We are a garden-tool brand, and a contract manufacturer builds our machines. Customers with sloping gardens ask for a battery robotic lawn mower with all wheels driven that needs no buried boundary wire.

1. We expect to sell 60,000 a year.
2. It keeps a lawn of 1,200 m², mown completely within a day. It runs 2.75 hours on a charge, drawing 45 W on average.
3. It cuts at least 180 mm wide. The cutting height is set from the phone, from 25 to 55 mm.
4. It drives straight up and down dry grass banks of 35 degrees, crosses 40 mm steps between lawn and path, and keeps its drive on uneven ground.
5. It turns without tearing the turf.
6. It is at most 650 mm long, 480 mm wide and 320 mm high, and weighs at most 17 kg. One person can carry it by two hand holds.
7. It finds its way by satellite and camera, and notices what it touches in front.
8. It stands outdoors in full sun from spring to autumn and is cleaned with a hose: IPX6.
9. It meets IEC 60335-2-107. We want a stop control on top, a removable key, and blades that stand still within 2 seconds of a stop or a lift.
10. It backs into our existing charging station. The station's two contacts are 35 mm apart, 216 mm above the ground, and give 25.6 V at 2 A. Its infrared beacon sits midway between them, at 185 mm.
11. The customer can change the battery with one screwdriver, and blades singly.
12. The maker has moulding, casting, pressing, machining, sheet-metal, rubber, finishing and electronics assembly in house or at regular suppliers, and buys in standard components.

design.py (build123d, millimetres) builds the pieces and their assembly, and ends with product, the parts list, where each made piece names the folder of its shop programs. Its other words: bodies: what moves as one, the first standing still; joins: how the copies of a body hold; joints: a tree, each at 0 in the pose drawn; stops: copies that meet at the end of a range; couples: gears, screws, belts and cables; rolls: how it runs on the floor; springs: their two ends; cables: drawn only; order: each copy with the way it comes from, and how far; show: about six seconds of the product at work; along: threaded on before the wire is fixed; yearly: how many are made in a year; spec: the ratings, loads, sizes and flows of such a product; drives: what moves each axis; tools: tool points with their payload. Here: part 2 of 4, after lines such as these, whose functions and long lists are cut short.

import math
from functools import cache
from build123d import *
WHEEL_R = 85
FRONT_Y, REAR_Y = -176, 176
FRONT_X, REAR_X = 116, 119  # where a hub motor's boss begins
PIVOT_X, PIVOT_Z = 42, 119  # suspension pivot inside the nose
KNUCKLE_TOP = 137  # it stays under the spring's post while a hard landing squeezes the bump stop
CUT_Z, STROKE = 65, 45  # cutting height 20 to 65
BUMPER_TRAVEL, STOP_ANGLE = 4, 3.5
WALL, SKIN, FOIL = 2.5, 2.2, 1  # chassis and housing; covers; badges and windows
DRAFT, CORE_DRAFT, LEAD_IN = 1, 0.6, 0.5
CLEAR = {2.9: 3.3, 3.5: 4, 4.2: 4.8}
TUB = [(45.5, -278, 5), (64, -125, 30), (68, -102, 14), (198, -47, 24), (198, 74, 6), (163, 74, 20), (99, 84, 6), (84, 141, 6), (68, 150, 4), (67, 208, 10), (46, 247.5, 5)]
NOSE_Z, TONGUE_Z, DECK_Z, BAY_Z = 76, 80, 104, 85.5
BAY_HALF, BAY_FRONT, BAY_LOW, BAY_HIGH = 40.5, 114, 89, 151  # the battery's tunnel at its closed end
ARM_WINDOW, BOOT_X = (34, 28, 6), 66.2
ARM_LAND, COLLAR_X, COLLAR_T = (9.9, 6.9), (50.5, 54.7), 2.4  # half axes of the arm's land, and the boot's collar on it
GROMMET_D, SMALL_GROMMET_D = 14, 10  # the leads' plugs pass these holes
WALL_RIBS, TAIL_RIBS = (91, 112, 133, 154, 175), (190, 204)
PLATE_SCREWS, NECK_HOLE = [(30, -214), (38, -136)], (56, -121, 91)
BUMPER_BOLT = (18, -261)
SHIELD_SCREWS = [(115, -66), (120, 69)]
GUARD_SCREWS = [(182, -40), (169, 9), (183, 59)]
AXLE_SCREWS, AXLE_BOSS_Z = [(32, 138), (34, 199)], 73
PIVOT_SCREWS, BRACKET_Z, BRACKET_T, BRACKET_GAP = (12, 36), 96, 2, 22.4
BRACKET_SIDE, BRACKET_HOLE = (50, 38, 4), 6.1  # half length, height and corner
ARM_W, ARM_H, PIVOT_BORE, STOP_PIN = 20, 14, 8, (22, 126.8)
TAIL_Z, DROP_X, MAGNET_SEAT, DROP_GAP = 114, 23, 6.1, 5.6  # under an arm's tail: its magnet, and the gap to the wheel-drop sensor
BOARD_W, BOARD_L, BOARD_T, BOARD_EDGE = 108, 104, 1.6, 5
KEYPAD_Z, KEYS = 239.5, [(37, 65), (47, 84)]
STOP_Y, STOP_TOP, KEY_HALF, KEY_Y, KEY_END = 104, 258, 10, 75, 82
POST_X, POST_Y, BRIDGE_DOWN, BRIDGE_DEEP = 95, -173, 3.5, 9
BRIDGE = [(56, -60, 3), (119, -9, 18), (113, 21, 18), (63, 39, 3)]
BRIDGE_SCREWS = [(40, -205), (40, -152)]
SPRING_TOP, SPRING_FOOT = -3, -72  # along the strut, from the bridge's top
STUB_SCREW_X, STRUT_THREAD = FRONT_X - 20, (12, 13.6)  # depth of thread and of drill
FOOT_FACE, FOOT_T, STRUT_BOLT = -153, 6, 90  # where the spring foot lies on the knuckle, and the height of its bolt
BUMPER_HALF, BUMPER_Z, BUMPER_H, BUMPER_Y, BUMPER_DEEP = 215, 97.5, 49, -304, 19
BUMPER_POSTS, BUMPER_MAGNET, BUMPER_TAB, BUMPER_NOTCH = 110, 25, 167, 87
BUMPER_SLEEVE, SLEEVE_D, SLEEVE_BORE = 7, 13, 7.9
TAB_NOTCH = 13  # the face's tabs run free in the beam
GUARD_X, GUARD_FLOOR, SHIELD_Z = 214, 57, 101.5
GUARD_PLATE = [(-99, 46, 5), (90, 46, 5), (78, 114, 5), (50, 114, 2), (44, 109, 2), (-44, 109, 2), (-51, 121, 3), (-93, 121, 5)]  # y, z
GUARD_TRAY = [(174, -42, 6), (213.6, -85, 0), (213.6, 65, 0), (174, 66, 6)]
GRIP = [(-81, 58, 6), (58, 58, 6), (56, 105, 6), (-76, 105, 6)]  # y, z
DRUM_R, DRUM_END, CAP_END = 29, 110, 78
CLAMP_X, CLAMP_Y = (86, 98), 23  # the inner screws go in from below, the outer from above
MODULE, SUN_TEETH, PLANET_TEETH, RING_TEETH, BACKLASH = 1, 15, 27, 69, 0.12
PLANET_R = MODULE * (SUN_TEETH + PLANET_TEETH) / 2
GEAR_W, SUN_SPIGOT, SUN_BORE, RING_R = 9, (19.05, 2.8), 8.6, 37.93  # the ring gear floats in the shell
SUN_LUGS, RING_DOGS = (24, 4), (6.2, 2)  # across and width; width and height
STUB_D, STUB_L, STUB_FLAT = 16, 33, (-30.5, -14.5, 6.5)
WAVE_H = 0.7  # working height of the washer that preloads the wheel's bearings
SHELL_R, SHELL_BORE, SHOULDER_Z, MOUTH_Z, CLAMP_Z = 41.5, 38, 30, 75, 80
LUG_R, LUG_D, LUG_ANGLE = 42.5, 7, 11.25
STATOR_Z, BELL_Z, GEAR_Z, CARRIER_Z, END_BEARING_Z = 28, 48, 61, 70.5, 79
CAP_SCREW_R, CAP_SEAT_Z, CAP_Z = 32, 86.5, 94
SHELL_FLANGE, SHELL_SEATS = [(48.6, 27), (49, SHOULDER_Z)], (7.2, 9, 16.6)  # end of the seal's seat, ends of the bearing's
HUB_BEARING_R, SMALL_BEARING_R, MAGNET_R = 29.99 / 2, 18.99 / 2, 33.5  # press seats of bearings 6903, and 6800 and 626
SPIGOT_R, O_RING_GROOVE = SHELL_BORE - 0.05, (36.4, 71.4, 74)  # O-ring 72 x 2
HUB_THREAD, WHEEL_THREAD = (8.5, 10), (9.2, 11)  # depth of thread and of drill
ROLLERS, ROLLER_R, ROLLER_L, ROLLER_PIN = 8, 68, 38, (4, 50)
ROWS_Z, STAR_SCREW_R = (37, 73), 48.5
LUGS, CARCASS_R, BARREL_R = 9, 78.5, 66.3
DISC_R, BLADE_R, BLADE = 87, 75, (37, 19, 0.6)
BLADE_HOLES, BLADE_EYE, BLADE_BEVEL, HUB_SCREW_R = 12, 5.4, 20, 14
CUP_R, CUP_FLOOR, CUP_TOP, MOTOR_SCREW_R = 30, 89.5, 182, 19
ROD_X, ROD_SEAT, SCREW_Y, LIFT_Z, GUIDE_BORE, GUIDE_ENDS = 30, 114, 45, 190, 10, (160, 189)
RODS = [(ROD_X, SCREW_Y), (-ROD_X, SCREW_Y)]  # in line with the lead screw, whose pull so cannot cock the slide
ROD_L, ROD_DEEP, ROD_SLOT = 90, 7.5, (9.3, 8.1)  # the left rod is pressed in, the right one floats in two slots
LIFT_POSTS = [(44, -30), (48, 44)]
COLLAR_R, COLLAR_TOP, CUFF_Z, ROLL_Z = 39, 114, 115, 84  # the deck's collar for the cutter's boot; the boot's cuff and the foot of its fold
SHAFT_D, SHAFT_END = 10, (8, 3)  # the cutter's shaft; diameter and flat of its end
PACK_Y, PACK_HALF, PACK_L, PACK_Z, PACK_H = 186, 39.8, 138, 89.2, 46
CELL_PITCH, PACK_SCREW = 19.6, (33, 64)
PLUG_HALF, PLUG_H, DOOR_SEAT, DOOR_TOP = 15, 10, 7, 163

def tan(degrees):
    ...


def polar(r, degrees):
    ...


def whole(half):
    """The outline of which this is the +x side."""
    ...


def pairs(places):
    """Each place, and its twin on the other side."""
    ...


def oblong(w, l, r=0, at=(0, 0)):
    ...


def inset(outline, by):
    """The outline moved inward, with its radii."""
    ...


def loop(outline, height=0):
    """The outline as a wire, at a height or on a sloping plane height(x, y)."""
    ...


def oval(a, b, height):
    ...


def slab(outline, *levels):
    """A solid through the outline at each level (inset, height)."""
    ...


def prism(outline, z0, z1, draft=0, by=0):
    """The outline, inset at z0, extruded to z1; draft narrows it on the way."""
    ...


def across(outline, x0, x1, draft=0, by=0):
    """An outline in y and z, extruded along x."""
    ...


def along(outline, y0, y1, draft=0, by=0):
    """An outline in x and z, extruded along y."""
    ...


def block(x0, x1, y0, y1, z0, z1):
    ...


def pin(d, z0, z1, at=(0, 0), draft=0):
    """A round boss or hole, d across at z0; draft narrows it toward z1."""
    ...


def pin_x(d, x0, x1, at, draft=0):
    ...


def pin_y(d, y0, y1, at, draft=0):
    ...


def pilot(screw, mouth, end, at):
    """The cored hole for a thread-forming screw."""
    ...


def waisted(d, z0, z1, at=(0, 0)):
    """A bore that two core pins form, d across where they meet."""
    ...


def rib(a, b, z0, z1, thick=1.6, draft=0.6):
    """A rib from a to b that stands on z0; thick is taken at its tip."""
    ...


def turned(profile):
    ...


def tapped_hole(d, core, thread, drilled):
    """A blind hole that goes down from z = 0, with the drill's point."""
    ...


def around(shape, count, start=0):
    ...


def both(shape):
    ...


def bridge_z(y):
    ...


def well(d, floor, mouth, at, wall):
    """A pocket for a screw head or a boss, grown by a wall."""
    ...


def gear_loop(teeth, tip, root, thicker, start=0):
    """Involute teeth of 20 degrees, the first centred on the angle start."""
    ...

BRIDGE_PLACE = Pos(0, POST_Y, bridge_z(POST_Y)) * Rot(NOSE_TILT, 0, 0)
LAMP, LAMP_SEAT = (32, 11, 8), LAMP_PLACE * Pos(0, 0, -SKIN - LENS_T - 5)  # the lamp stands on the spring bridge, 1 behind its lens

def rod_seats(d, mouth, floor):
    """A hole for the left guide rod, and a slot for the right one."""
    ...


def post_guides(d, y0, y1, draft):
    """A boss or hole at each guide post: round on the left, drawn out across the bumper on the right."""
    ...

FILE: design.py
def make_bumper_beam():
    web = BUMPER_Y + BUMPER_TRAVEL
    outline = oblong(2 * BUMPER_HALF, BUMPER_H, 7, (0, BUMPER_Z))
    with BuildPart() as beam:
        add(along(outline, web, web + 3))
        add(along(outline, web + 1, web + 12, 3, 2.5) - along(outline, web, web + 13, -DRAFT, 5.3))  # rear rim
        add(along(oblong(2 * BUMPER_HALF - 24, BUMPER_H - 8, 5, (0, BUMPER_Z)), web + 1, web - 8, DRAFT) - along(oblong(2 * BUMPER_HALF - 24, BUMPER_H - 8, 5, (0, BUMPER_Z)), web + 2, web - 9, -DRAFT, 2.2))  # guide wall
        add([along(oblong(1.5, 4, 0, (x, BUMPER_Z + BUMPER_H / 2 - 3)), web + 1, web - 4) for x in range(-75, 76, 15)])
        add([along(oblong(1.8, BUMPER_H - 9, 0, (side * x, BUMPER_Z)), web + 1, web + 11, DRAFT) for x in (70, 140, 175) for side in (1, -1)])
        add([along(oblong(2 * BUMPER_HALF - 9, 1.8, 0, (0, BUMPER_Z + z)), web + 1, web + 11, DRAFT) for z in (-11, 11)])
        # shelves ahead of the wheels, and the tongue under the nose
        shelf = prism([(134, web + 1, 0), (207, web + 1, 0), (206.4, -268, 5), (154, -268, 6), (138, -284, 6)], 70, 90)
        add(both(shelf & across([(web, NOSE_Z - 0.3), (-266, NOSE_Z + 0.3), (-266, NOSE_Z + 2.6), (web, NOSE_Z + 3.2)], 100, 220)))
        add(prism(whole([(38, web + 1, 0), (36, -246, 4)]), NOSE_Z, TONGUE_Z + 1) & across([(web, 70), (-240, 70), (-240, TONGUE_Z), (-278.5, TONGUE_Z), (web, TONGUE_Z + 0.4)], -50, 50))
        add([along(oblong(2.4, BUMPER_H - 9, 0, (x, BUMPER_Z)), web + 1, -279, DRAFT) for x in (35, -35)])
        add(post_guides(SLEEVE_D, web + BUMPER_SLEEVE, web + 1, -DRAFT))  # sleeves of the guide posts
        holes = post_guides(SLEEVE_BORE, web + BUMPER_SLEEVE + 1, web - 1, -CORE_DRAFT)
        holes += [pin_y(11, web + BUMPER_SLEEVE + 1, web - 1, (x, BUMPER_Z), -CORE_DRAFT) for x in (BUMPER_MAGNET, -BUMPER_MAGNET)]
        holes += [block(x - TAB_NOTCH / 2, x + TAB_NOTCH / 2, web - 1, web + 8, 70, BUMPER_Z - BUMPER_H / 2 + 3.1) for x in (BUMPER_TAB, -BUMPER_TAB)]
        add(holes + [pin(6.6, NOSE_Z - 1, TONGUE_Z + 1, at) for at in pairs([BUMPER_BOLT])], mode=Mode.SUBTRACT)
    return beam.part


# ---------------------------------------------------------------- Underside

def make_nose_plate():
    low = NOSE_Z - 4
    with BuildPart() as plate:
        add(slab(whole([(43.5, -279, 6), (60, -129, 4)]), (0, NOSE_Z), (0.05, low + 1), (1, low)))
        pads = pairs([(30, -198), (30, -153)])
        add([pin(16, low + 0.5, low - 1.5, at, 30) for at in pads])
        add(both(rib((17, -222), (17, -132), low + 0.5, low - 0.6, 1.6, 20)))
        add([pin(10, NOSE_Z + 1, low + 1.5, at, 20) for at in pads] + both(rib((49.2, -196), (54.3, -150), low - 1, low + 1.5, 2.4, 3)), mode=Mode.SUBTRACT)
        grid = prism(whole([(34.5, -272, 3), (39.5, -224, 4)]), low - 1, low + 2)
        bars = [block(x - 0.9, x + 0.9, -280, -220, 60, 80) for x in (-17, 0, 17)] + [block(-50, 50, y - 0.9, y + 0.9, 60, 80) for y in (-257, -245, -233)]
        add(grid - bars - [pin(19, 60, 80, at) for at in pairs([BUMPER_BOLT])], mode=Mode.SUBTRACT)
        add([pin(14, low - 1, low + 1.5, at) for at in pairs([BUMPER_BOLT])] + [pin(9, low - 1, low + 1.5, at) for at in pairs(PLATE_SCREWS)], mode=Mode.SUBTRACT)
        add([pin(6.6, 60, 80, at) for at in pairs([BUMPER_BOLT])] + [pin(CLEAR[4.2], 60, 80, at) for at in pairs(PLATE_SCREWS)] + [pin(5, 60, 80, (0, y)) for y in (-204, -157)], mode=Mode.SUBTRACT)
    return plate.part


def make_deck_shield():
    half = [(76, -100, 6), (186, -52, 3), (210.6, -52, 2), (210.6, 66, 2), (163, 74, 10), (99, 84, 6), (84, 141, 3), (77.5, 141, 0), (71, 103, 2)]
    with BuildPart() as shield:
        with BuildSketch(Plane.XY.offset(SHIELD_Z)):
            add(Face(loop(whole(half))))
            Circle(COLLAR_R + 1, mode=Mode.SUBTRACT)
            with Locations(*pairs(SHIELD_SCREWS + GUARD_SCREWS)):
                Circle(CLEAR[4.2] / 2, mode=Mode.SUBTRACT)
        extrude(amount=DECK_Z - SHIELD_Z)
        for x, tip, root in zip(WALL_RIBS, (-122, -109, -90, -79, -71), (-90, -82, -72, -64, -58.5)):  # comb
            tooth = across([(tip, 92, 1), (tip + 6, 84, 2), (root - 4, 86, 3), (root + 4, SHIELD_Z + 1), (root + 4, DECK_Z), (tip, DECK_Z)], x - 3, x + 3)
            add(both(tooth & slab(oblong(3.8, 80, 0, (x, -85)), (0, DECK_Z), (0.5, 80))))
        add([pin(13, SHIELD_Z + 1, SHIELD_Z - 2.5, at, 5) - pin(9.5, SHIELD_Z + 2, SHIELD_Z - 3, at) for at in pairs(SHIELD_SCREWS)])
    return shield.part


def guard_tray(wall):
    """The tray behind a guard's plate; its back wall leans toward the disc."""
    top = [(160, -36, 6), *[(x, y + math.copysign(1, y), r) for x, y, r in GUARD_TRAY[1:3]], (160, 67, 6)]
    top.insert(1, (174, -50, 6))
    low = [(174, -36, 6), (179, -48, 6), *GUARD_TRAY[1:]]
    rows = [(low, GUARD_FLOOR + wall), (top, SHIELD_Z)] if wall else [(low, GUARD_FLOOR), (inset(top, 0.04), SHIELD_Z - 1.8), (top, SHIELD_Z)]
    tray = Solid.make_loft([loop(inset(outline, wall), z) for outline, z in rows], ruled=True)
    return tray.fuse(prism(top, SHIELD_Z, 130, by=wall)) if wall else tray


def guard_window():
    return across(GRIP, GUARD_X + 40, GUARD_X - 6, DRAFT, 3.1)


def beyond_guard(by):
    """All that lies outboard of the plate's inner face, less a skin."""
    return along([(GUARD_X - 2.2 + by, 20), (GUARD_X + 40, 20), (GUARD_X + 40, 150), (GUARD_X - 2.6 + by, 150), (GUARD_X - 3.2 + by, SHIELD_Z)], -130, 130)


def make_side_guard():
    with BuildPart() as guard:
        add(across(GUARD_PLATE, GUARD_X - 4, GUARD_X) & beyond_guard(0))
        add(guard_tray(0))
        add(guard_tray(WALL) & along([(100, 40), (GUARD_X - 4.1, 40), (GUARD_X - 3.2, SHIELD_Z), (100, SHIELD_Z + 20)], -120, 120), mode=Mode.SUBTRACT)
        add([pin(12.6, SHIELD_Z, GUARD_FLOOR + 1, at, -0.7) & guard_tray(WALL / 2) for at in GUARD_SCREWS])
        add([along([(GUARD_X - 2, 47.5), (GUARD_X - 2, GUARD_FLOOR + 1), (196, GUARD_FLOOR + 1)], y - 2, y + 2) & rib((190, y), (GUARD_X, y), GUARD_FLOOR + 2, 46, 1.2, DRAFT) for y in range(-58, 62, 17)])
        add([hole for at in GUARD_SCREWS for hole in (well(8.8, SHIELD_Z - WALL, 50, at, 0), pin(CLEAR[4.2], 90, 110, at))] + [guard_window()], mode=Mode.SUBTRACT)
    return guard.part


def make_side_guard_right():
    with BuildPart() as guard:
        add(make_side_guard().mirror(Plane.YZ), clean=False)
    return guard.part


def grip_form(wall):
    back = [(-15, 64, 4), (49, 64, 4), (49, 99, 4), (-15, 99, 4)]
    rows = [(inset(GRIP, 3.85), GUARD_X + 0.5 + wall), (inset(GRIP, 3.95), GUARD_X - 4), (back, 178 + wall)]
    return Solid.make_loft([Plane.YZ.location * loop(inset(outline, wall), x) for outline, x in rows], ruled=True)


def make_grip():
    with BuildPart() as grip:
        add([grip_form(0), Plane.YZ.location * slab(GRIP, (0, GUARD_X), (0.02, GUARD_X + 1))])
        add(grip_form(1.5), mode=Mode.SUBTRACT)
    return grip.part


def make_grip_right():
    with BuildPart() as grip:
        add(make_grip().mirror(Plane.YZ), clean=False)
    return grip.part


def drum(wall, side):
    """Half of the rear axle's drum with its collars, below (-1) or above (1) the axis."""
    rows = [(0, 0), (DRUM_R - wall, 0), (DRUM_R - wall, DRUM_END - wall - 0.7), (17 - wall, DRUM_END - wall), (17 - wall, REAR_X - 1 - wall), (0, REAR_X - 0.7 - wall)]
    half = Pos(0, REAR_Y, WHEEL_R) * Rot(0, 90, 0) * Rot(0, 0, 90 - 90 * side) * turned(rows)
    return half & block(0, 130, 100, 250, WHEEL_R + side * (0.1 - wall / 2), WHEEL_R + side * 40)


@cache
def axle_form(wall):
    bottom = WHEEL_R - DRUM_R - 0.4
    side = [(104, 110), (104, 97), (121, bottom, 6), (REAR_Y + 12, bottom, 25), (230, 82), (230, 110)]
    plan = [(69, 105, 3), (76, 160, 0), (76, 189, 0), (47, 190, 0), (46, 228, 2)]
    with BuildPart() as form:
        add(both(drum(wall, -1)))
        add(prism(whole(plan), SHIELD_Z + wall, 50, DRAFT, wall) & across(side, -90, 90, by=wall))
        add([well(9, AXLE_BOSS_Z - WALL, 45, at, wall) for at in pairs(AXLE_SCREWS)], mode=Mode.SUBTRACT)
        add([well(7.4, WHEEL_R - 0.1 - WALL, 45, at, 0.7 * wall) for at in clamp_screws(0)], mode=Mode.SUBTRACT)
    return form.part


def clamp_screws(row):
    return pairs([(CLAMP_X[row], REAR_Y + side * CLAMP_Y) for side in (1, -1)])


def stub_seat():
    return pin_x(STUB_D, REAR_X - STUB_L - 1, 130, (REAR_Y, WHEEL_R))


def make_axle_housing():
    flat = [REAR_X + (STUB_FLAT[0] + STUB_FLAT[1]) / 2 + 6 * k for k in (-1, 0, 1)]
    with BuildPart() as housing:
        add(axle_form(0))
        lines = [((x * 0.8, 112), (x, 200)) for x in (26, 53, 76)] + [((95, 150), (95, 200))]
        add(Part([r for a, b in lines for r in both(rib(a, b, 84, 50, 2.2))] + [rib((0, 112), (0, 200), 84, 50, 2.2)]) & grown_axle())  # skid ribs
        add(Part([rib((x, 199), (x, 227), 84, 50, 2.2) for x in (26, 0, -26)]) & across([(198, 59.8), (226, 77.4), (226, 84), (198, 84)], -40, 40))  # three run on up the rear slope
        add(axle_form(WALL), mode=Mode.SUBTRACT)
        inside = drum(WALL / 2, -1)
        add([boss for at in clamp_screws(1)[::2] for boss in both(pin(7.4, WHEEL_R - 0.1, 55, at, -CORE_DRAFT) & inside)])
        add([*both(stub_seat()), block(-44.6, 44.6, BAY_FRONT - 4, 240, BAY_Z - 0.3, 110), *both(block(40, 120, REAR_Y - DRUM_R - 1.5, 240, WHEEL_R - 0.1, 110))], mode=Mode.SUBTRACT)
        keyed_seat = stub_seat() & block(0, 130, 150, 200, WHEEL_R - STUB_FLAT[2], 100)
        add([r for x in flat for r in both((rib((x, REAR_Y - 12), (x, REAR_Y + 12), 55, WHEEL_R - 0.1, 3.3) & inside) - keyed_seat)])  # saddles that bear on the axle's flat
        add([pin(CLEAR[4.2], 60, 80, at) for at in pairs(AXLE_SCREWS)] + [pin(CLEAR[3.5], 70, 90, at) for at in clamp_screws(0)], mode=Mode.SUBTRACT)
        add([pilot(3.5, WHEEL_R + 1, WHEEL_R - 12, at) for at in clamp_screws(1)], mode=Mode.SUBTRACT)
    return housing.part


def grown_axle():
    bottom = WHEEL_R - DRUM_R - 2.4
    return across([(110, 84), (120, bottom, 6), (REAR_Y + 14, bottom, 25), (REAR_Y + 27, 72), (REAR_Y + 22, 84)], -72, 72).fuse(pin_x(2 * DRUM_R + 3.6, -100, 100, (REAR_Y, WHEEL_R)))


def make_axle_cap():
    wells = lambda wall: [well(7.4, WHEEL_R + 0.1 + WALL, 125, at, 0.7 * wall) for at in clamp_screws(1)[::2]]
    with BuildPart() as cap:
        add(drum(0, 1) & along([(CAP_END, WHEEL_R), (130, WHEEL_R), (130, WHEEL_R + 40), (CAP_END + 40 * tan(DRAFT), WHEEL_R + 40)], 100, 250))
        add(drum(WALL, 1) - wells(WALL), mode=Mode.SUBTRACT)
        inside = drum(WALL / 2, 1)
        add([rib((x, 150), (x, 202), 115, WHEEL_R + 0.1, 2.2) & inside for x in (88.5, 103.4)])  # saddles
        add([pin(7.4, WHEEL_R + 0.1, 115, at, -CORE_DRAFT) & inside for at in clamp_screws(0)[::2]])
        add([stub_seat(), *wells(0)] + [pilot(3.5, WHEEL_R - 1, WHEEL_R + 12, at) for at in clamp_screws(0)[::2]], mode=Mode.SUBTRACT)
        add([pin(CLEAR[3.5], 80, 100, at) for at in clamp_screws(1)[::2]], mode=Mode.SUBTRACT)
    return cap.part


# ---------------------------------------------------------------- Front suspension

def make_spring_bridge():
    to_bridge = BRIDGE_PLACE.inverse()
    posts = pairs([(POST_X, 0)])
    windows = [oblong(58, 20, 6, (0, -22)), oblong(18, 24, 4, (0, 33)), *[[(s * x, y, r) for x, y, r in [(65, -26, 2), (74, -14, 2), (73, 17, 2), (66, 21, 2)][::s]] for s in (1, -1)]]
    panels = [[(62, -50, 1), (93, -24, 1), (81, -18, 1), (62, -38, 1)], [(68, 26, 1), (88, 17, 1), (97, 21, 1), (68, 32, 1)]]  # recessed
    with BuildPart() as bridge:
        add(slab(whole(BRIDGE), (0, -BRIDGE_DEEP), (0.16, -1.2), (1.4, 0)))
        add(prism(whole(BRIDGE), -BRIDGE_DEEP - 1, -3, 3, 2.4) - [prism(w, -11, 0, -3, -2.2) for w in windows], mode=Mode.SUBTRACT)
        add([rib((-64, y), (64, y), -2, -BRIDGE_DEEP, 2.4, 2) for y in (-5, 4, 13)])
        add([prism(w, -BRIDGE_DEEP - 1, 1, -2) for w in windows], mode=Mode.SUBTRACT)
        add([p for panel in panels for p in both(prism(panel, 1, -0.8, 10))], mode=Mode.SUBTRACT)
        lamp_foot = to_bridge * LAMP_SEAT * Pos(0, -LAMP[1] / 2, 0)
        add(both(prism(oblong(3.8, 6, 0.8, (12, lamp_foot.position.Y)), -1, 14, 2) - lamp_foot * block(-30, 30, 0, 20, -20, 20)))  # the headlight's lugs
        add([Pos(*at) * turned([(0, -1), (0, -32), (14.3, -32), (14.8, -15), (16.4, -14), (16.8, -1)]) for at in posts])
        add([pin(27.6, -1, 3, at, 3) for at in posts])
        add([Pos(*at) * turned([(12.4, -33), (11.8, SPRING_TOP), (6.4, SPRING_TOP), (5.4, -33)]) for at in posts], mode=Mode.SUBTRACT)
        add([pin(10.6, -36, -31, at, -1.5) for at in posts])  # bump stop's anvil
        add([hole for at in posts for hole in (pin(5, -33, 4, at, -1.8), pin(23, 0, 4, at, -4))], mode=Mode.SUBTRACT)
        for x, y in pairs(BRIDGE_SCREWS):  # level seats for upright screws
            at = tuple((to_bridge * Pos(x, y, bridge_z(y))).position)[:2]
            level = lambda z0, z1: to_bridge * block(-99, 99, -300, 0, bridge_z(y) + z0, bridge_z(y) + z1)
            add(pin(15, -8, 4, at, 2) & level(-3, 0))
            add([pin(11.5, -4, 5, at, -3) & level(0, 20), pin(12, 3, -10, at, -3) & level(-20, -3), pin(6, 4, -10, at)], mode=Mode.SUBTRACT)
    return bridge.part


def post_form(wall):
    cup = turned([(0, -wall), (16 - wall, -wall), (15.6 - wall, 15 - wall, 3.2 - wall), (0, 16 - wall)])
    return cup.fuse(slab(oblong(12, 24, 3), (wall, 13), (wall + 0.8, 24 - 0.6 * wall), (wall + 2.2, 26 - wall)))


def make_post_cap():
    with BuildPart() as cap:
        add(post_form(0))
        add(post_form(2.1), mode=Mode.SUBTRACT)
    return cap.part


def strut_frame(side=1):
    return BRIDGE_PLACE * Pos(side * POST_X, 0, 0)


def stub_core(stock):
    """The knuckle's bore for the motor's stub and lead; cast, it has stock and draft."""
    return pin_x(STUB_D - 2 * stock, FRONT_X + 1, FRONT_X - STUB_L + stock, (FRONT_Y, WHEEL_R), 2 * stock).fuse(pin_x(GROMMET_D - 0.3, FRONT_X - STUB_L + 1, 79, (FRONT_Y, WHEEL_R), 1.5))


def knuckle_casting():
    rear, front = FRONT_Y + 7, FRONT_Y - 17
    body = [(78, 104, 5), (86.5, 92, 0), (108.5, 92, 0), (108.5, KNUCKLE_TOP, 6), (78, KNUCKLE_TOP, 2)]
    arm = [(PIVOT_X, PIVOT_Z - ARM_H / 2, 0), (74, PIVOT_Z - ARM_H / 2, 0), (74, PIVOT_Z + ARM_H / 2, 0), (PIVOT_X, PIVOT_Z + ARM_H / 2, 0)]
    tail = oblong(24, 8, 1, (PIVOT_X - 12, TAIL_Z + 4))
    pockets = [oblong(25, 16, 4, (92.2, KNUCKLE_TOP - 12)), [(87, 96.8, 3), (104.7, 96.8, 3), (104.7, 113.5, 3), (79.7, 113.5, 3), (79.7, 106.5, 3)]]
    arm_pockets = [oblong(21.6, 6, 2, (64.9, PIVOT_Z))]
    rings = [oval(k * ARM_LAND[0], k * ARM_LAND[1], x) for x, k in ((COLLAR_X[0] - 4, 1.6), (COLLAR_X[0] - 0.4, 1), (COLLAR_X[1] + 0.8, 1), (COLLAR_X[1] + 5, 1.6))]
    waist = block(COLLAR_X[0] - 3.9, COLLAR_X[1] + 4.9, -200, -150, 100, 140) - Pos(0, FRONT_Y, PIVOT_Z) * Plane.YZ.location * Solid.make_loft(rings, ruled=True)  # the boot's land
    sleeve = [(0, 80), (16.5, 80.5), (17, 84), (15, 85), (15, 109), (17, 110), (17, FRONT_X - 1), (0, FRONT_X - 1)]
    with BuildPart() as knuckle:
        add(Pos(0, FRONT_Y, WHEEL_R) * Rot(0, 90, 0) * turned(sleeve))
        add(Plane.XZ.location * slab(body, (0.5, -rear), (0, -FRONT_Y), (0.6, -front - 3), (2.6, -front)))
        add(Pos(0, FRONT_Y, 124) * Rot(0, 90, 0) * turned([(0, 72.2), (15, 72.6), (15, 75), (12.5, 75.4), (12.5, 79.5), (0, 80)]))
        for end in (FRONT_Y - ARM_W / 2, FRONT_Y + ARM_W / 2):
            add([along(arm, FRONT_Y, end, 1.5) - waist, along(tail, FRONT_Y, end - math.copysign(3, end - FRONT_Y), 1.5), pin_y(16, FRONT_Y, end, (PIVOT_X, PIVOT_Z), 1.5)])
        add(pin_y(14, FRONT_Y, FOOT_FACE, (POST_X, STRUT_BOLT), 1.5))  # boss of the cross bolt
        add(turned([(0, 69), (5.5, 69.2), (6.5, 73), (0, 73)]).moved(Pos(STUB_SCREW_X, FRONT_Y)))
        for out in (-1, 1):
            add([along(p, FRONT_Y + 2.2 * out, FRONT_Y + 20 * out, -3, 0.8) for p in pockets] + [along(p, FRONT_Y + 2.2 * out, FRONT_Y + 20 * out, -3) for p in arm_pockets], mode=Mode.SUBTRACT)
    return knuckle.part


def make_knuckle():
    with BuildPart() as knuckle:
        add(knuckle_casting())
        add([stub_core(0), pin_x(STUB_D + 2 * LEAD_IN + 2, FRONT_X, FRONT_X - 2, (FRONT_Y, WHEEL_R), 45)], mode=Mode.SUBTRACT)
        add([pin_y(PIVOT_BORE, -190, -160, (PIVOT_X, PIVOT_Z)), pin(5, 65, 80, (STUB_SCREW_X, FRONT_Y))], mode=Mode.SUBTRACT)
        add(Pos(POST_X, FOOT_FACE, STRUT_BOLT) * Rot(-90, 0, 0) * tapped_hole(6, 5, *STRUT_THREAD), mode=Mode.SUBTRACT)
        add(Pos(DROP_X, FRONT_Y, TAIL_Z) * turned([(0, -1), (MAGNET_SEAT / 2, -1), (MAGNET_SEAT / 2, 3), (0, 3 + 0.3 * MAGNET_SEAT)]), mode=Mode.SUBTRACT)
    return knuckle.part


def make_knuckle_right():
    with BuildPart() as knuckle:
        add(make_knuckle().mirror(Plane.YZ), clean=False)
    return knuckle.part

def lug_place():
    """The middle of the lug's face on the knuckle, as the spring foot sees it."""
    return (strut_frame() * Pos(0, 0, SPRING_FOOT)).inverse() * Pos(POST_X, FOOT_FACE, STRUT_BOLT)


def foot_casting():
    """Built along the strut, with the spring's seat on z = 0."""
    with BuildPart() as foot:
        add(lug_place() * along([(-7.1, -7.1, 7), (7.1, -7.1, 7), (8.2, 32, 0), (-8.2, 32, 0)], 0, FOOT_T) & block(-20, 20, -40, 20, -50, -1))
        add(turned([(0, -5.5), (11.5, -3), (11.5, 0), (3.5, 0), (3.3, 14), (0, 14.3)]))
    return foot.part


def make_spring_foot():
    with BuildPart() as foot:
        add(foot_casting())
        add(lug_place() * pin_y(6.6, -1, FOOT_T + 1, (0, 0)), mode=Mode.SUBTRACT)
    return foot.part


def make_bump_stop():
    with BuildPart() as stop:
        with BuildSketch(Plane.XZ):
            add(Face(loop([(3.25, 0), (8.3, 0), (7.3, 16), (6, 29.8, 1.5), (0, 29.8), (0, 14.6), (3.25, 14.6)])))
        revolve(axis=Axis.Z)
    return stop.part


STRUT_SPRING, BUMPER_SPRING, STOP_SPRING = (22, 2.5, SPRING_TOP - SPRING_FOOT), (11, 1, BUMPER_DEEP + BUMPER_TRAVEL - WALL), (13, 0.9, STOP_TOP - 2 - KEYPAD_Z)  # outside, wire, fitted length


def make_spring(outer, wire, length):
    with BuildPart() as spring:
        with BuildSketch():
            Circle(outer / 2)
            Circle(outer / 2 - wire, mode=Mode.SUBTRACT)
        extrude(amount=length)
    return spring.part


def make_boot():
    """Built along the arm, z = 0 in the robot's middle; x lies along the robot. Its flange is bonded to the slanting wall and its bead snaps behind it.
    Its collar is tied round the arm close to the pivot, and hangs on a thin sleeve that follows the arm."""
    slant = (TUB[1][0] - TUB[0][0]) / (TUB[1][1] - TUB[0][1])
    wall = lambda out: lambda x, y: TUB[0][0] + slant * (FRONT_Y + x - TUB[0][1]) + (PIVOT_Z - DECK_Z) * tan(DRAFT) + out
    window, mouth, (near, far), (a, b) = oblong(*ARM_WINDOW), oblong(ARM_W + 3, ARM_H + 3.6, 2.5), COLLAR_X, [r - 0.3 for r in ARM_LAND]
    with BuildPart() as boot:
        add([prism(oblong(44 - 4 * k, 44 - 6 * k, 7), BOOT_X + 1.1 * k, BOOT_X + 1.1 * k + 1.1, 25) for k in range(3)])
        add(slab(window, (0.2, wall(-WALL - 1.6)), (-0.9, wall(-WALL - 0.3)), (-0.3, wall(-WALL)), (-0.3, wall(-0.45)), (-2, wall(-0.4)), (-2, BOOT_X)))
        add(slab(window, (1.5, near), (2.4, far + 7)), mode=Mode.SUBTRACT)
        add([prism(mouth, far, far + 7, -9, -1), Solid.extrude(Face(oval(a + COLLAR_T, b + COLLAR_T, near)), (0, 0, far - near))])
        add([prism(mouth, far + 1, BOOT_X + 4, -9), Solid.make_loft([oval(a, b, near - 1), oval(a, b, far - 1), oval(a + 1, b + 1.2, far + 1.1)], ruled=True)], mode=Mode.SUBTRACT)
    return boot.part


def make_pivot_bracket():
    half, (end, high, corner) = BRACKET_GAP / 2, BRACKET_SIDE
    with BuildPart() as bracket:
        with BuildSketch(Plane.YZ):
            with Locations((0, high)):
                RectangleRounded(BRACKET_GAP + 2 * BRACKET_T, 2 * high, 2 * BRACKET_T)
                RectangleRounded(BRACKET_GAP, 2 * high - 2 * BRACKET_T, BRACKET_T, mode=Mode.SUBTRACT)
        extrude(amount=end, both=True)
        add(along(whole([(end, -1, 0), (end, high, corner)]), -half - 5, half + 5), mode=Mode.INTERSECT)
        add([pin_y(BRACKET_HOLE, -20, 20, (x, z - BRACKET_Z)) for x, z in pairs([(PIVOT_X, PIVOT_Z), STOP_PIN])], mode=Mode.SUBTRACT)
        add([pin(CLEAR[4.2], -1, 3, (side * x, 0)) for x in PIVOT_SCREWS for side in (1, -1)], mode=Mode.SUBTRACT)
    return bracket.part


PIN_GRIP, CLIP_GROOVE = BRACKET_GAP + 2 * BRACKET_T + 0.2, (5, 0.75)  # for DIN 6799 5
PIVOT_PIN = [(0, -PIN_GRIP - 3), (2.5, -PIN_GRIP - 3), (2.97, -PIN_GRIP - 2.5), (2.97, 0), (5, 0), (5, 1.7), (4.7, 2), (0, 2)]


def make_pivot_pin():
    with BuildPart() as pivot:
        with BuildSketch(Plane.XZ):
            Polygon(*PIVOT_PIN, align=None)
            with Locations((CLIP_GROOVE[0] / 2, -PIN_GRIP)):
                Rectangle(2, CLIP_GROOVE[1], align=(Align.MIN, Align.MAX), mode=Mode.SUBTRACT)
        revolve(axis=Axis.Z)
    return pivot.part


# ---------------------------------------------------------------- Hub motor

# The axle stands still, so the inner rings slide on and only the outer ones are pressed. The seal goes on last, over a thimble on the stub and a cone of 15 degrees
AXLE = [(-STUB_L, STUB_D - 0.03), (1.4, 16.99), (16, 21), (STATOR_Z, 15.03), (BELL_Z - 2, 12.5), (BELL_Z, 9.98), (BELL_Z + 10, 8), (END_BEARING_Z - 1, 5.99), (END_BEARING_Z + 6, 0)]  # where each step begins, and its diameter
SEAL_CONE = AXLE[1][0] - (AXLE[1][1] - AXLE[0][1]) / 2 / tan(15)  # where it begins
AXLE_BORE, LEAD_HOLE = (8, 14), (5, 9.5, 40)  # diameter and end; diameter, where it crosses the axis, angle
LEAD_WAY = Pos(0, 0, LEAD_HOLE[1]) * Rot(0, -LEAD_HOLE[2], 0)
AXLE_CHAMFERS, CARRIER_FLAT = ((-STUB_L, STUB_D), (BELL_Z - 2, 15), (BELL_Z + 10, 10), (AXLE[-1][0], 6)), 3.1


def make_axle():
    steps = [p for (z0, d), (z1, _) in zip(AXLE, AXLE[1:]) for p in ((d / 2, z0), (d / 2, z1))]
    steps[1] = (AXLE[0][1] / 2, SEAL_CONE)
    with BuildPart() as axle:
        with BuildSketch(Plane.XZ):
            Polygon((AXLE_BORE[0] / 2, -STUB_L), *steps, (0, AXLE[-1][0]), (0, AXLE_BORE[1] + 1.5), (AXLE_BORE[0] / 2, AXLE_BORE[1]), align=None)
        revolve(axis=Axis.Z)
        chamfer([e for e in axle.edges().filter_by(GeomType.CIRCLE) if (round(e.center().Z), round(2 * e.radius)) in AXLE_CHAMFERS], 0.4)
        add([block(STUB_FLAT[2], 12, -9, 9, *STUB_FLAT[:2]), *both(block(CARRIER_FLAT, 6, -5, 5, CARRIER_Z, END_BEARING_Z + 1))], mode=Mode.SUBTRACT)
        add(LEAD_WAY * pin(LEAD_HOLE[0], 2, 22), mode=Mode.SUBTRACT)  # way of the lead
    return axle.part


def lugs():
    return [polar(LUG_R, LUG_ANGLE + 90 * k) for k in range(4)]


def shell_casting(stock):
    """The hub shell, with stock on its bores and mouth."""
    draft = lambda depth: depth * tan(1) * bool(stock)
    seat, bore, mouth, (seal_end, floor, top) = HUB_BEARING_R - stock, SHELL_BORE - stock, MOUTH_Z + stock, SHELL_SEATS
    inside = [(bore + LEAD_IN, mouth), (bore, mouth - 2 * LEAD_IN), (bore - draft(14), GEAR_Z), (37.1, GEAR_Z), (36.6, 26, 2), (33, 23), (17, top), (seat + LEAD_IN, top), (seat, top - LEAD_IN),
              (seat - draft(7), floor + stock), (13, floor + stock), (13, seal_end - stock), (seat - draft(7), seal_end - stock), (seat, LEAD_IN), (seat + LEAD_IN, 0)]
    outside = [(18, 0), (18.5, 11, 2), (35, 19.5), (SHELL_R, 25), *SHELL_FLANGE, (SHELL_R + 0.1, SHOULDER_Z), (SHELL_R - 0.5, mouth)]
    gusset = along([(17, 4), (22, 7), (31, 19), (17, 14)], -2, 2) & rib((15, 0), (35, 0), 20, 3, 1.6, 2)
    return turned(outside + inside).fuse(*[pin(LUG_D + 0.3, SHOULDER_Z - 1, mouth, at, 0.6) for at in lugs()], *around(gusset, 8))


def make_hub_shell():
    with BuildPart() as shell:
        add(shell_casting(0))
        add([Pos(*at, MOUTH_Z) * tapped_hole(3, 2.5, *HUB_THREAD) for at in lugs()], mode=Mode.SUBTRACT)
    return shell.part


def cap_screws():
    return [polar(CAP_SCREW_R, 30 + 60 * k) for k in range(6)]


def end_cover_casting(stock):
    spigot, face, seat, top = SPIGOT_R + stock, MOUTH_Z - stock, SMALL_BEARING_R - stock, END_BEARING_Z + 6
    root, near, far = O_RING_GROOVE
    groove = [] if stock else [(spigot - 0.4, 70), (spigot, 70.7), (spigot, near), (root, near), (root, far), (spigot, far)]
    profile = [(33.8, 70), *(groove or [(spigot, 70)]), (spigot + 0.3 * stock, face), (SHELL_R - 0.4, face), (SHELL_R - 0.6, MOUTH_Z + 3), (35, 79.3), (13.4, 83.5), (12.6, top + 3.5), (0, top + 3.5),
               (0, top + 1), (7.8, top + 1), (7.9, top), (seat - 0.3 * stock, top), (seat, END_BEARING_Z + LEAD_IN), (seat + LEAD_IN, END_BEARING_Z), (12.5, END_BEARING_Z), (13, 80.4), (33.3, 76.5)]
    bosses = [b for at in cap_screws() for b in (pin(8, 76, CAP_SEAT_Z, at, 1.5), pin(8, 76, 72, at, 3))]
    wide, high = RING_DOGS
    dogs = around((pin(74, 70.5, 70 - high) - pin(72, 71, 68)) & block(30, 40, -wide / 2, wide / 2, 60, 80), 3)  # the ring gear drives the wheel by these
    return turned(profile).fuse(*bosses, *dogs, *[pin(LUG_D + 0.5, face, MOUTH_Z + 3, at, 2) for at in lugs()])


def make_end_cover():
    with BuildPart() as cover:
        add(end_cover_casting(0))
        add([Pos(*at, CAP_SEAT_Z) * tapped_hole(4, 3.3, *WHEEL_THREAD) for at in cap_screws()], mode=Mode.SUBTRACT)
        add([hole for at in lugs() for hole in (pin(3.4, 70, 80, at), pin(9.8, MOUTH_Z + 4.5, MOUTH_Z + 1.2, at, 45))], mode=Mode.SUBTRACT)
    return cover.part


def bell_casting(stock):
    seat, skirt = SMALL_BEARING_R - stock, MAGNET_R - stock
    notches = prism(oblong(28, SUN_LUGS[1] + 0.1), GEAR_Z - SUN_SPIGOT[1], GEAR_Z + 1, -DRAFT)
    return turned([(skirt, STATOR_Z - 1 + LEAD_IN), (skirt + LEAD_IN, STATOR_Z - 1), (36.1, STATOR_Z - 1), (35.7, 55, 2), (12.8, 55, 1), (12.4, GEAR_Z), (seat - 0.6 * stock, GEAR_Z), (seat, BELL_Z + LEAD_IN),
                   (seat + LEAD_IN, BELL_Z), (12.4, BELL_Z), (12.7, 52, 1), (32, 52, 1), (32.3, BELL_Z - 2), (skirt - 0.7 * stock, BELL_Z - 2)]) - notches


def make_rotor_bell():
    with BuildPart() as bell:
        add(bell_casting(0))
    return bell.part


def sun_teeth():
    pitch = MODULE * SUN_TEETH / 2
    return Face(gear_loop(SUN_TEETH, pitch + MODULE, pitch - 1.25 * MODULE, -BACKLASH / 2))


def sun_foot():
    """Its spigot, with two lugs that lie in the notches of the rotor's bell."""
    return (Face(Wire.make_circle(SUN_SPIGOT[0] / 2)) + Face(loop(oblong(*SUN_LUGS, 0.5)))).face()


def make_sun():
    with BuildPart() as sun:
        with BuildSketch(Plane.XY.offset(GEAR_Z)):
            add(sun_teeth())
        extrude(amount=GEAR_W)
        extrude(Pos(0, 0, GEAR_Z) * sun_foot(), SUN_SPIGOT[1], (0, 0, -1))
        Hole(SUN_BORE / 2, 100)
    return sun.part


def make_planet():
    pitch, low = MODULE * PLANET_TEETH / 2, GEAR_Z + 0.5
    with BuildPart() as planet:
        with BuildSketch(Plane.XY.offset(low)):
            add(Face(gear_loop(PLANET_TEETH, pitch + MODULE, pitch - 1.25 * MODULE, -BACKLASH)))
        extrude(amount=8)
        add([turned([(5.6, low + 2.7), (9.8, low + 2.7), (10, low - 1), (5.4, low - 1)][::-1]), turned([(5.6, low + 5.3), (9.8, low + 5.3), (10, low + 9), (5.4, low + 9)])], mode=Mode.SUBTRACT)
        add(pin(10, low + 7, CARRIER_Z - 0.2))
        add(waisted(6.2, low - 0.2, CARRIER_Z), mode=Mode.SUBTRACT)
    return planet.part


def ring_teeth():
    pitch = MODULE * RING_TEETH / 2
    return Face(gear_loop(RING_TEETH, pitch + 1.25 * MODULE, pitch - 0.8 * MODULE, BACKLASH / 2))


RING_W, RING_NOTCH_Z = GEAR_W - 0.3, GEAR_Z + GEAR_W - RING_DOGS[1] - 0.2


def ring_notches():
    half = RING_DOGS[0] / 2 + 0.1
    return around(block(30, 40, -half, half, RING_NOTCH_Z, 71), 3)


def make_ring_gear():
    with BuildPart() as ring:
        with BuildSketch(Plane.XY.offset(GEAR_Z)):
            Circle(RING_R)
            add(ring_teeth(), mode=Mode.SUBTRACT)
        extrude(amount=RING_W)
        add(ring_notches(), mode=Mode.SUBTRACT)
    return ring.part


def d_face(d, flat, second=None):
    """A circle with one flat, or with two."""
    return (Face(Wire.make_circle(d / 2)) & Face(loop([(flat, -d), (flat, d), (-(second or d), d), (-(second or d), -d)]))).face()


def d_hole(sizes, z0, z1):
    return Solid.extrude(Pos(0, 0, z0) * d_face(*sizes), (0, 0, z1 - z0))


def planets():
    return [polar(PLANET_R, 120 * k) for k in range(3)]


CARRIER = [(*polar(PLANET_R + 12.4, 120 * k), 6.2) for k in range(3)]
CARRIER_T, CARRIER_BOSS, CARRIER_BORE, PLANET_PIN_D = 5, (14, END_BEARING_Z - WAVE_H), (8.06, CARRIER_FLAT + 0.05, CARRIER_FLAT + 0.05), 6


def make_planet_carrier():
    with BuildPart() as carrier:
        add([prism(CARRIER, CARRIER_Z, CARRIER_Z + CARRIER_T), pin(CARRIER_BOSS[0], CARRIER_Z, CARRIER_BOSS[1])])
        add([d_hole(CARRIER_BORE, 60, 90), *[pin(PLANET_PIN_D, 60, 90, at) for at in planets()]], mode=Mode.SUBTRACT)
    return carrier.part


PLANET_PIN = [(0, GEAR_Z - 1), (4.5, GEAR_Z - 1), (4.5, GEAR_Z + 0.3), (3.02, GEAR_Z + 0.3), (3.02, CARRIER_Z + 4.4), (2.6, CARRIER_Z + 5), (0, CARRIER_Z + 5)]


def make_planet_pin():
    with BuildPart() as planet_pin:
        with BuildSketch(Plane.XZ):
            Polygon(*PLANET_PIN, align=None)
        revolve(axis=Axis.Z)
    return planet_pin.part


# ---------------------------------------------------------------- Wheels

def wheel_cover_form(wall):
    """All that lies inboard of the cover's outer face, or of its inner one."""
    face = [(0, CAP_Z), (28, CAP_Z), (40.2, 87, 3), (41.4, CLAMP_Z + SKIN), (45, CLAMP_Z + SKIN), (54, CAP_Z - 0.3), (55, CAP_Z - 0.3), (55, CAP_Z - 2), (60.2, CAP_Z - 2), (60.2, CAP_Z - 1), (63, CAP_Z - 1.3)]
    back = [(0, CAP_Z - SKIN), (27.4, CAP_Z - SKIN), (38.2, 85.6, 1), (39.4, CLAMP_Z), (46.1, CLAMP_Z), (54, CAP_Z - 3.9), (63, CAP_Z - 3.6)]
    return turned([(0, 70), (63, 70), *(back if wall else face)[::-1]])


def make_wheel_cover():
    with BuildPart() as cover:
        add(wheel_cover_form(0))
        add(wheel_cover_form(SKIN), mode=Mode.SUBTRACT)
        add(Part([pin(13, CAP_SEAT_Z, CAP_Z, at, -2) for at in cap_screws()]) & turned([(0, 70), (40, 70), (39.2, 86.2), (27.7, CAP_Z - 1), (0, CAP_Z - 1)]))
        add([hole for at in cap_screws() for hole in (pin(9.6, CAP_SEAT_Z + 2, CAP_Z + 1, at, -5), pin(4.5, 80, CAP_Z, at))], mode=Mode.SUBTRACT)
    return cover.part


def make_trim_ring():
    with BuildPart() as ring:
        with BuildSketch(Plane.XZ):
            Polygon((55.1, CAP_Z - 2), (60.1, CAP_Z - 2), (60, CAP_Z - 0.3), (59.4, CAP_Z + 0.2), (55.8, CAP_Z + 0.2), (55.2, CAP_Z - 0.3), align=None)
        revolve(axis=Axis.Z)
    return ring.part


def roller_star():
    """One half of a roller row; the pins lie in the plane z = 0."""
    end, step = ROLLER_L / 2 + 0.7, 360 / ROLLERS
    reach = ROLLER_R * tan(step / 2)
    bay = [(90, -end, 0), (90, end, 0), (53.2, end, 2), (50.2, 13, 0), (50.2, -13, 0), (53.2, -end, 2)]
    plate = prism([(*polar(math.hypot(ROLLER_R, reach), (k + 0.5) * step), 0) for k in range(ROLLERS)], 0, 4, DRAFT)
    sector = prism([(0, 0), polar(90, -step / 2), polar(90, step / 2)], 0, 8)
    post = pin_y(12.4, -40, 40, (ROLLER_R, 0)) & sector
    return plate.fuse(*around(post, ROLLERS)).cut(*around(prism(bay, -1, 8, -DRAFT), ROLLERS), *around(pin_y(ROLLER_PIN[0], -ROLLER_PIN[1] / 2 - 0.3, ROLLER_PIN[1] / 2 + 0.3, (ROLLER_R, 0)), ROLLERS))


def star_keyways(high):
    return [pin(2 * SHELL_R + 0.7, -1, high, draft=-0.6), *[pin(LUG_D + 0.7, -1, high, polar(LUG_R, side * LUG_ANGLE + 90 * k)) for k in range(4) for side in (1, -1)]]


def star_screws(side):
    return [polar(STAR_SCREW_R, side * 180 / ROLLERS + 90 * k) for k in range(4)]


def make_roller_carrier():
    high = (ROWS_Z[1] - ROWS_Z[0]) / 2
    with BuildPart() as carrier:
        add(roller_star())
        add([turned([(46.7, 3), (49.7, 3), (49.4, high), (47, high)]), *[pin(6.6, 3, 12, at, 1) for at in star_screws(1)]])
        add(star_keyways(5) + [pilot(2.9, -1, 10.5, at) for at in star_screws(1)], mode=Mode.SUBTRACT)
    return carrier.part


def make_roller_clamp():
    with BuildPart() as clamp:
        add(roller_star())
        add(turned([(41, 3), (45.2, 3), (45, CLAMP_Z - ROWS_Z[1]), (41, CLAMP_Z - ROWS_Z[1])]))
        add(star_keyways(8) + [pin(CLEAR[2.9], -1, 5, at) for at in star_screws(-1)], mode=Mode.SUBTRACT)
    return clamp.part


def core_room():
    half = ROLLER_L / 2 + 0.4
    return turned([(0, -half), (4.8, -half), (5.2, 0), (4.8, half), (0, half)])


def make_roller_core():
    with BuildPart() as core:
        add(core_room())
        add(waisted(ROLLER_PIN[0] + 0.3, -20, 20), mode=Mode.SUBTRACT)
    return core.part


def make_roller():
    half = ROLLER_L / 2
    crown = lambda z: math.sqrt(WHEEL_R ** 2 - z ** 2) - ROLLER_R
    with BuildPart() as roller:
        with BuildSketch(Plane.XZ):
            with BuildLine():
                Polyline((crown(half - 2), half - 2), (crown(half) - 1.6, half), (0, half), (0, -half), (crown(half) - 1.6, -half), (crown(half - 2), 2 - half))
                ThreePointArc((crown(half - 2), 2 - half), (crown(0), 0), (crown(half - 2), half - 2))
            make_face()
        revolve(axis=Axis.Z)
        grooves = [pin(40, z - 1, z + 1) - pin(2 * crown(z) - 4, z - 1, z + 1) for z in (-13.5, -8.1, -2.7, 2.7, 8.1, 13.5)]
        ties = [block(-20, 20, -0.8, 0.8, -20, 20), block(-0.8, 0.8, -20, 20, -20, 20)]
        add([g - ties for g in grooves] + [core_room()], mode=Mode.SUBTRACT)
    return roller.part


RIM_WEB, RIM_LOW, RIM_HIGH = 52, 10, 90


def barrel_outside():
    return [(BARREL_R, RIM_LOW), (BARREL_R + 0.6, RIM_WEB), (BARREL_R, RIM_HIGH)]


def make_rim():
    with BuildPart() as rim:
        add(turned([*barrel_outside(), (63.7, RIM_HIGH), (63.2, RIM_WEB + 1.4), (44.9, RIM_WEB + 1.4), (44.6, CLAMP_Z), (40, CLAMP_Z), (40, SHOULDER_Z), (44.6, SHOULDER_Z), (44.9, RIM_WEB - 1.4), (63.2, RIM_WEB - 1.4), (63.7, RIM_LOW)]))
        for end in (SHOULDER_Z, CLAMP_Z - 2):
            add([pin(LUG_D + 6.2, RIM_WEB, end, at, 0.6) for at in lugs()] + around(rib((44, 0), (64.5, 0), RIM_WEB, end, 1.4), 8, LUG_ANGLE + 22.5))
        for end in (SHOULDER_Z - 1, CLAMP_Z + 1):
            add([pin(2 * SHELL_R + 0.4, RIM_WEB, end, draft=-0.6), *[pin(LUG_D + 0.6, RIM_WEB, end, at, -0.6) for at in lugs()]], mode=Mode.SUBTRACT)
    return rim.part


def make_tyre():
    low, high, step = RIM_LOW - 2, CAP_Z + 2, 360 / LUGS
    crown = lambda up: [(70 + up, low + 0.5, 0), (CARCASS_R + up, low + 7, 9), (CARCASS_R + up + 0.6, RIM_WEB, 0), (CARCASS_R + up, high - 7, 9), (70 + up, high - 0.5, 0)]
    band = lambda up: turned([(68, low + 0.5), *crown(up), (68, high - 0.5)])
    tread = turned([(68, low + 1), (74, low + 1), (WHEEL_R, low + 11, 5), (WHEEL_R, high - 11, 5), (74, high - 1), (68, high - 1)])
    raised = band(2.2)
    with BuildPart() as tyre:
        add(turned([(64.6, low), (66, low), *crown(0), (66, high), (64.6, high), (64.6, RIM_HIGH), *barrel_outside()[::-1], (64.6, RIM_LOW)]))
        add(turned([(75, low + 28), (CARCASS_R + 2.7, low + 28.4), (CARCASS_R + 3, RIM_WEB), (CARCASS_R + 2.7, high - 28.4), (75, high - 28)]))  # the middle band stands as high as the bars
        blocks = []
        for start, edge, inward in ((0, high, -1), (step / 2, low, 1)):
            middle = edge + inward * 26
            lug = Plane.YZ.location * slab(oblong(4.4, 56, 1.5, (0, middle)), (-2.5, 69), (0, WHEEL_R + 0.5)) & tread
            bar = block(69, 90, -1.7, 1.7, edge, edge + inward * 29) & raised
            bar -= [block(CARCASS_R + 1.2, 90, -3, 3, edge + inward * z, edge + inward * (z + 1.3)) for z in (17, 23)]
            blocks += around(lug, LUGS, start) + [b for k in range(6) for b in around(bar, LUGS, start + 9.5 + 4.2 * k)]
        add(blocks)
    return tyre.part


# ---------------------------------------------------------------- Cutter and lift

DISC_Z, HUB_Z = CUT_Z + 1, CUT_Z + 6.5


def make_disc():
    scallop = [(*polar(r, 90 + 60 * k + a), round_) for k in range(6) for r, a, round_ in ((64, -6.5, 5), (64, 6.5, 5), (83, 18, 8), (84.5, 30, 50), (83, 42, 8))]
    seats = [polar(BLADE_R, 90 + 60 * k) for k in range(6)]
    with BuildPart() as disc:
        add(turned([(0, DISC_Z), (DISC_R - 1.5, DISC_Z), (DISC_R, DISC_Z + 1.5), (DISC_R, DISC_Z + 5), (DISC_R - 2, DISC_Z + 5), (DISC_R - 2.4, DISC_Z + 2.6), (0, DISC_Z + 2.6)]))
        add(slab(scallop, (-2, DISC_Z + 2), (1.2, DISC_Z + 9.5)))
        add(slab(scallop, (-0.4, DISC_Z - 1), (3, DISC_Z + 7)), mode=Mode.SUBTRACT)
        add(turned([(0, DISC_Z), (8.2, DISC_Z), (9.2, HUB_Z - 2.5), (20.5, HUB_Z - 2.5), (21.2, DISC_Z + 8), (0, DISC_Z + 8)]))
        add([pin(10, DISC_Z + 2, DISC_Z + 10, at, 1) for at in seats])
        add(turned([(0, DISC_Z + 2), (6.5, DISC_Z + 2), (7, HUB_Z), (18.6, HUB_Z), (18.7, DISC_Z + 11), (0, DISC_Z + 11)]), mode=Mode.SUBTRACT)
        add([pin(5, DISC_Z - 1, DISC_Z + 8, at) for at in seats] + [pin(4.5, 60, 80, at) for at in hub_screws()], mode=Mode.SUBTRACT)
    return disc.part


def hub_screws():
    return [polar(HUB_SCREW_R, 90 + 120 * k) for k in range(3)]


HUB_STEPS, HUB_BORE = [(37, 6), (15, 9)], (SHAFT_END[0] + 0.06, SHAFT_END[1] + 0.03)  # diameter and height; diameter and flat


def make_disc_hub():
    with BuildPart() as hub:
        add([pin(d, HUB_Z, HUB_Z + high) for d, high in HUB_STEPS])
        add([d_hole(HUB_BORE, 60, 90), *[pin(4, 60, 90, at) for at in hub_screws()]], mode=Mode.SUBTRACT)
    return hub.part


def make_blade():
    """Its pivot is the origin, and it points along x."""
    length, width, thick = BLADE
    land = thick / tan(BLADE_BEVEL)
    with BuildPart() as blade:
        with BuildSketch(Plane.YZ.offset(BLADE_HOLES / 2)):
            Polygon((-width / 2, 0), (width / 2, 0), (width / 2 - land, thick), (land - width / 2, thick), align=None)
        extrude(amount=length / 2, both=True)
        with Locations((0, 0, 0), (BLADE_HOLES, 0, 0)):
            Hole(BLADE_EYE / 2)
    return blade.part


def motor_screws():
    return [polar(MOTOR_SCREW_R, 45 + 90 * k) for k in range(4)]


def make_motor_cup():
    top, low = CUP_TOP - 1, CUP_FLOOR - 3.5
    with BuildPart() as cup:
        add(turned([(0, low - 5), (13.6, low - 5), (14, low), (CUP_R - 0.5, low, 2), (CUP_R + 0.5, top), (0, top)]))
        add(prism(whole([(8, -42, 5), (33, -14, 10), (ROD_X + 4, SCREW_Y, 0), (ROD_X, SCREW_Y + 5, 0), (12, SCREW_Y + 12, 8)]), top - 3.5, top))
        add([pin(15, top - 1.7, end, at, CORE_DRAFT) for at in RODS for end in GUIDE_ENDS])
        add([r for a, b in (((27.6, 9), (ROD_X, SCREW_Y - 6)), ((12, 26), (ROD_X - 4, SCREW_Y - 4.4))) for r in both(rib(a, b, top - 1, top - 15, 2))])
        add([pin(7, top - 1, top - 9, (x, SCREW_Y), 1) for x in (8.5, -8.5)] + [pin(10, top - 1, top - 5, (0, -36), 1)])
        add(turned([(0, low - 6), (11, low - 6), (11, low + 2), (8.05, low + 2), (8.05, CUP_FLOOR), (CUP_R - 3.3, CUP_FLOOR, 1), (CUP_R - 2.2, top + 1), (0, top + 1)]), mode=Mode.SUBTRACT)
        holes = [pin(GUIDE_BORE, GUIDE_ENDS[0] - 1, GUIDE_ENDS[1] + 1, at) for at in RODS] + [pin(4.5, 80, 92, at) for at in motor_screws()]
        holes += [pin(10.4, top + 1, top - 12, (0, SCREW_Y)), pin(6.05, top + 1, top - 3, (0, -36))] + [pilot(2.9, top + 1, top - 7.5, (x, SCREW_Y)) for x in (8, -8)]
        add(holes, mode=Mode.SUBTRACT)
    return cup.part


def make_cutter_boot():
    """A sleeve that hangs in one fold between the deck's collar and the cup, and unrolls as the cup goes down."""
    cuff, inner, outer, hem, top = CUP_R - 0.4, CUP_R + 0.6, COLLAR_R - 0.2, COLLAR_R + WALL - 0.1, COLLAR_TOP + 1.2
    fold = (outer - inner) / 2 - 0.1
    with BuildPart() as boot:
        add(turned([(cuff, CUFF_Z + 3), (cuff, CUFF_Z - 3), (inner, CUFF_Z - 5), (inner, ROLL_Z, fold), (outer, ROLL_Z, fold), (outer, COLLAR_TOP), (hem, COLLAR_TOP), (hem, COLLAR_TOP - 6),
                    (hem + 1.5, COLLAR_TOP - 6), (hem + 1.5, top, 1), (outer - 1, top, 1), (outer - 1, ROLL_Z + 1, fold - 1), (inner + 1, ROLL_Z + 1, fold - 1), (inner + 1, CUFF_Z + 3)]))
    return boot.part


def stepper_screws():
    return [(x, y) for x, y, _ in oblong(31, 31, 0, (0, SCREW_Y))]  # NEMA 17


def make_lift_bridge():
    outline = whole([(12, -44, 4), (52, -36, 6), (56, 52, 6), (25, 70, 4)])
    with BuildPart() as bridge:
        add(prism(outline, LIFT_Z, LIFT_Z + 10, DRAFT))
        add(prism(outline, LIFT_Z + 3, LIFT_Z + 11, -DRAFT, 2.2), mode=Mode.SUBTRACT)
        add([pin(13, LIFT_Z + 1, LIFT_Z + 10, at, 1) for at in RODS] + [rib((-53, 19), (53, 19), LIFT_Z + 2, LIFT_Z + 10)])
        holes = rod_seats(8.1, LIFT_Z - 1, ROD_SEAT - ROD_DEEP + ROD_L + 0.2) + [pin(CLEAR[3.5], 185, 200, at) for at in pairs(LIFT_POSTS)]
        holes += [pin(22.1, 185, 200, (0, SCREW_Y)), pin(40, 185, 200, (0, -6))] + [pin(3.4, 185, 200, at) for at in stepper_screws()]
        add(holes, mode=Mode.SUBTRACT)
    return bridge.part


# ---------------------------------------------------------------- Battery and tail

PACK_TOP, LID_H, CELL_Z = PACK_Z + PACK_H, 10.8, PACK_Z + 2.2 + 10.2
PACK_BOARD, PACK_BOARD_Z, HOLDER_X, HOLDER_T = (60, 110), CELL_Z + CELL_PITCH + 12.2, 24.5, 3  # the board's joints stay 3 over the cells
LINER, LINER_T, LINER_HOLE = oblong(2 * HOLDER_X - 0.4, PACK_L - 18, 2), 0.35, 7


def pack_outline():
    return oblong(2 * PACK_HALF, PACK_L, 6, (0, PACK_Y))


def pack_screws():
    return [(x, y) for x, y, _ in oblong(2 * PACK_SCREW[0], 2 * PACK_SCREW[1], 0, (0, PACK_Y))]


def cells():
    return [(PACK_Y + (k - 2.5) * CELL_PITCH, CELL_Z + row * CELL_PITCH) for k in range(6) for row in range(2)]


def make_pack_case():
    front = PACK_Y - PACK_L / 2
    with BuildPart() as case:
        add(slab(pack_outline(), (2.2, PACK_Z), (0.7, PACK_Z + 1.5), (0, PACK_TOP)))
        add(slab(pack_outline(), (3.6, PACK_Z + 2.2), (2.8, PACK_Z + 3), (2.1, PACK_TOP + 1)), mode=Mode.SUBTRACT)
        pillars = [(x + math.copysign(2, x), y + math.copysign(1, y - PACK_Y)) for x, y in pack_screws()]
        add(Part([prism(oblong(9.4, 7.4, 2.5, at), PACK_TOP, PACK_Z + 2, -CORE_DRAFT) for at in pillars]) & slab(pack_outline(), (1.8, PACK_Z), (1, PACK_TOP + 1)))
        add([r for end in (1, -1) for r in both(rib((HOLDER_X - 1.1, PACK_Y + end * 61), (HOLDER_X - 1.1, PACK_Y + end * 67), PACK_Z + 2, PACK_Z + 30, 1.4))])  # guides of the cell holders
        add([well(3.8, PACK_TOP - 13, PACK_Z - 1, (x * 0.98, y + math.copysign(0.2, PACK_Y - y)), 0) for x, y in pillars], mode=Mode.SUBTRACT)
        add([pilot(2.9, PACK_TOP + 1, PACK_TOP - 11, at) for at in pack_screws()] + [block(-PLUG_HALF, PLUG_HALF, front - 1, front + 4, PACK_TOP - PLUG_H, PACK_TOP + 1)], mode=Mode.SUBTRACT)
    return case.part


def lid_form(wall):
    form = slab(pack_outline(), (wall, PACK_TOP - wall), (wall + 0.1, PACK_TOP + 5.5 - 0.4 * wall), (5.3 + 0.4 * wall, PACK_TOP + LID_H - wall))
    return form.cut(*[well(6.2, PACK_TOP + 2, PACK_TOP + 14, at, 0.7 * wall) for at in pack_screws()])


def make_pack_lid():
    top = PACK_TOP + LID_H
    with BuildPart() as lid:
        add(lid_form(0))
        add(lid_form(2.1), mode=Mode.SUBTRACT)
        add([pin(8.6, PACK_TOP, PACK_TOP + 1.5, at) & prism(pack_outline(), PACK_TOP, top, by=1) for at in pack_screws()])
        pegs = Part([pin(4.6, PACK_BOARD_Z, top - 1, (x, y), -1) for x, y, _ in oblong(PACK_BOARD[0] - 1, PACK_BOARD[1] - 1, 0, (0, PACK_Y))])
        add(pegs - prism(oblong(*PACK_BOARD, 2, (0, PACK_Y)), PACK_BOARD_Z + BOARD_T, PACK_BOARD_Z - 1, -DRAFT, -0.1))  # they take the board's corners
        add([pin(5, top - 6.5, top - 1, (x, 208), -1) for x in (8, -8)])
        add(both(rib((22, 132), (22, 240), top - 1, top + 4.3, 1.4, DRAFT)))  # rails under the tunnel's roof
        add([pin(CLEAR[2.9], PACK_TOP - 1, PACK_TOP + 3, at) for at in pack_screws()] + [pin(1.8, top + 1, top - 5.5, (x, 208)) for x in (8, -8)], mode=Mode.SUBTRACT)
        add(pin(2.5, top + 1, top - 3, (WAKE_KEY[0], PACK_Y + WAKE_KEY[1])), mode=Mode.SUBTRACT)
    return lid.part


LATCH_UNDER = [(203, 0), (214, 0), (238, 3.2), (249.8, 3.2), (254.4, -2.4), (256, -2.4)]  # y, and height over the lid
LATCH_OVER = [(256, -0.5), (254.9, -0.5), (250.4, 4.8), (248.2, 4.8), (248.15, 6), (247.2, 6), (243, 4.8), (238, 4.8), (214, 1.6), (203, 1.6)]
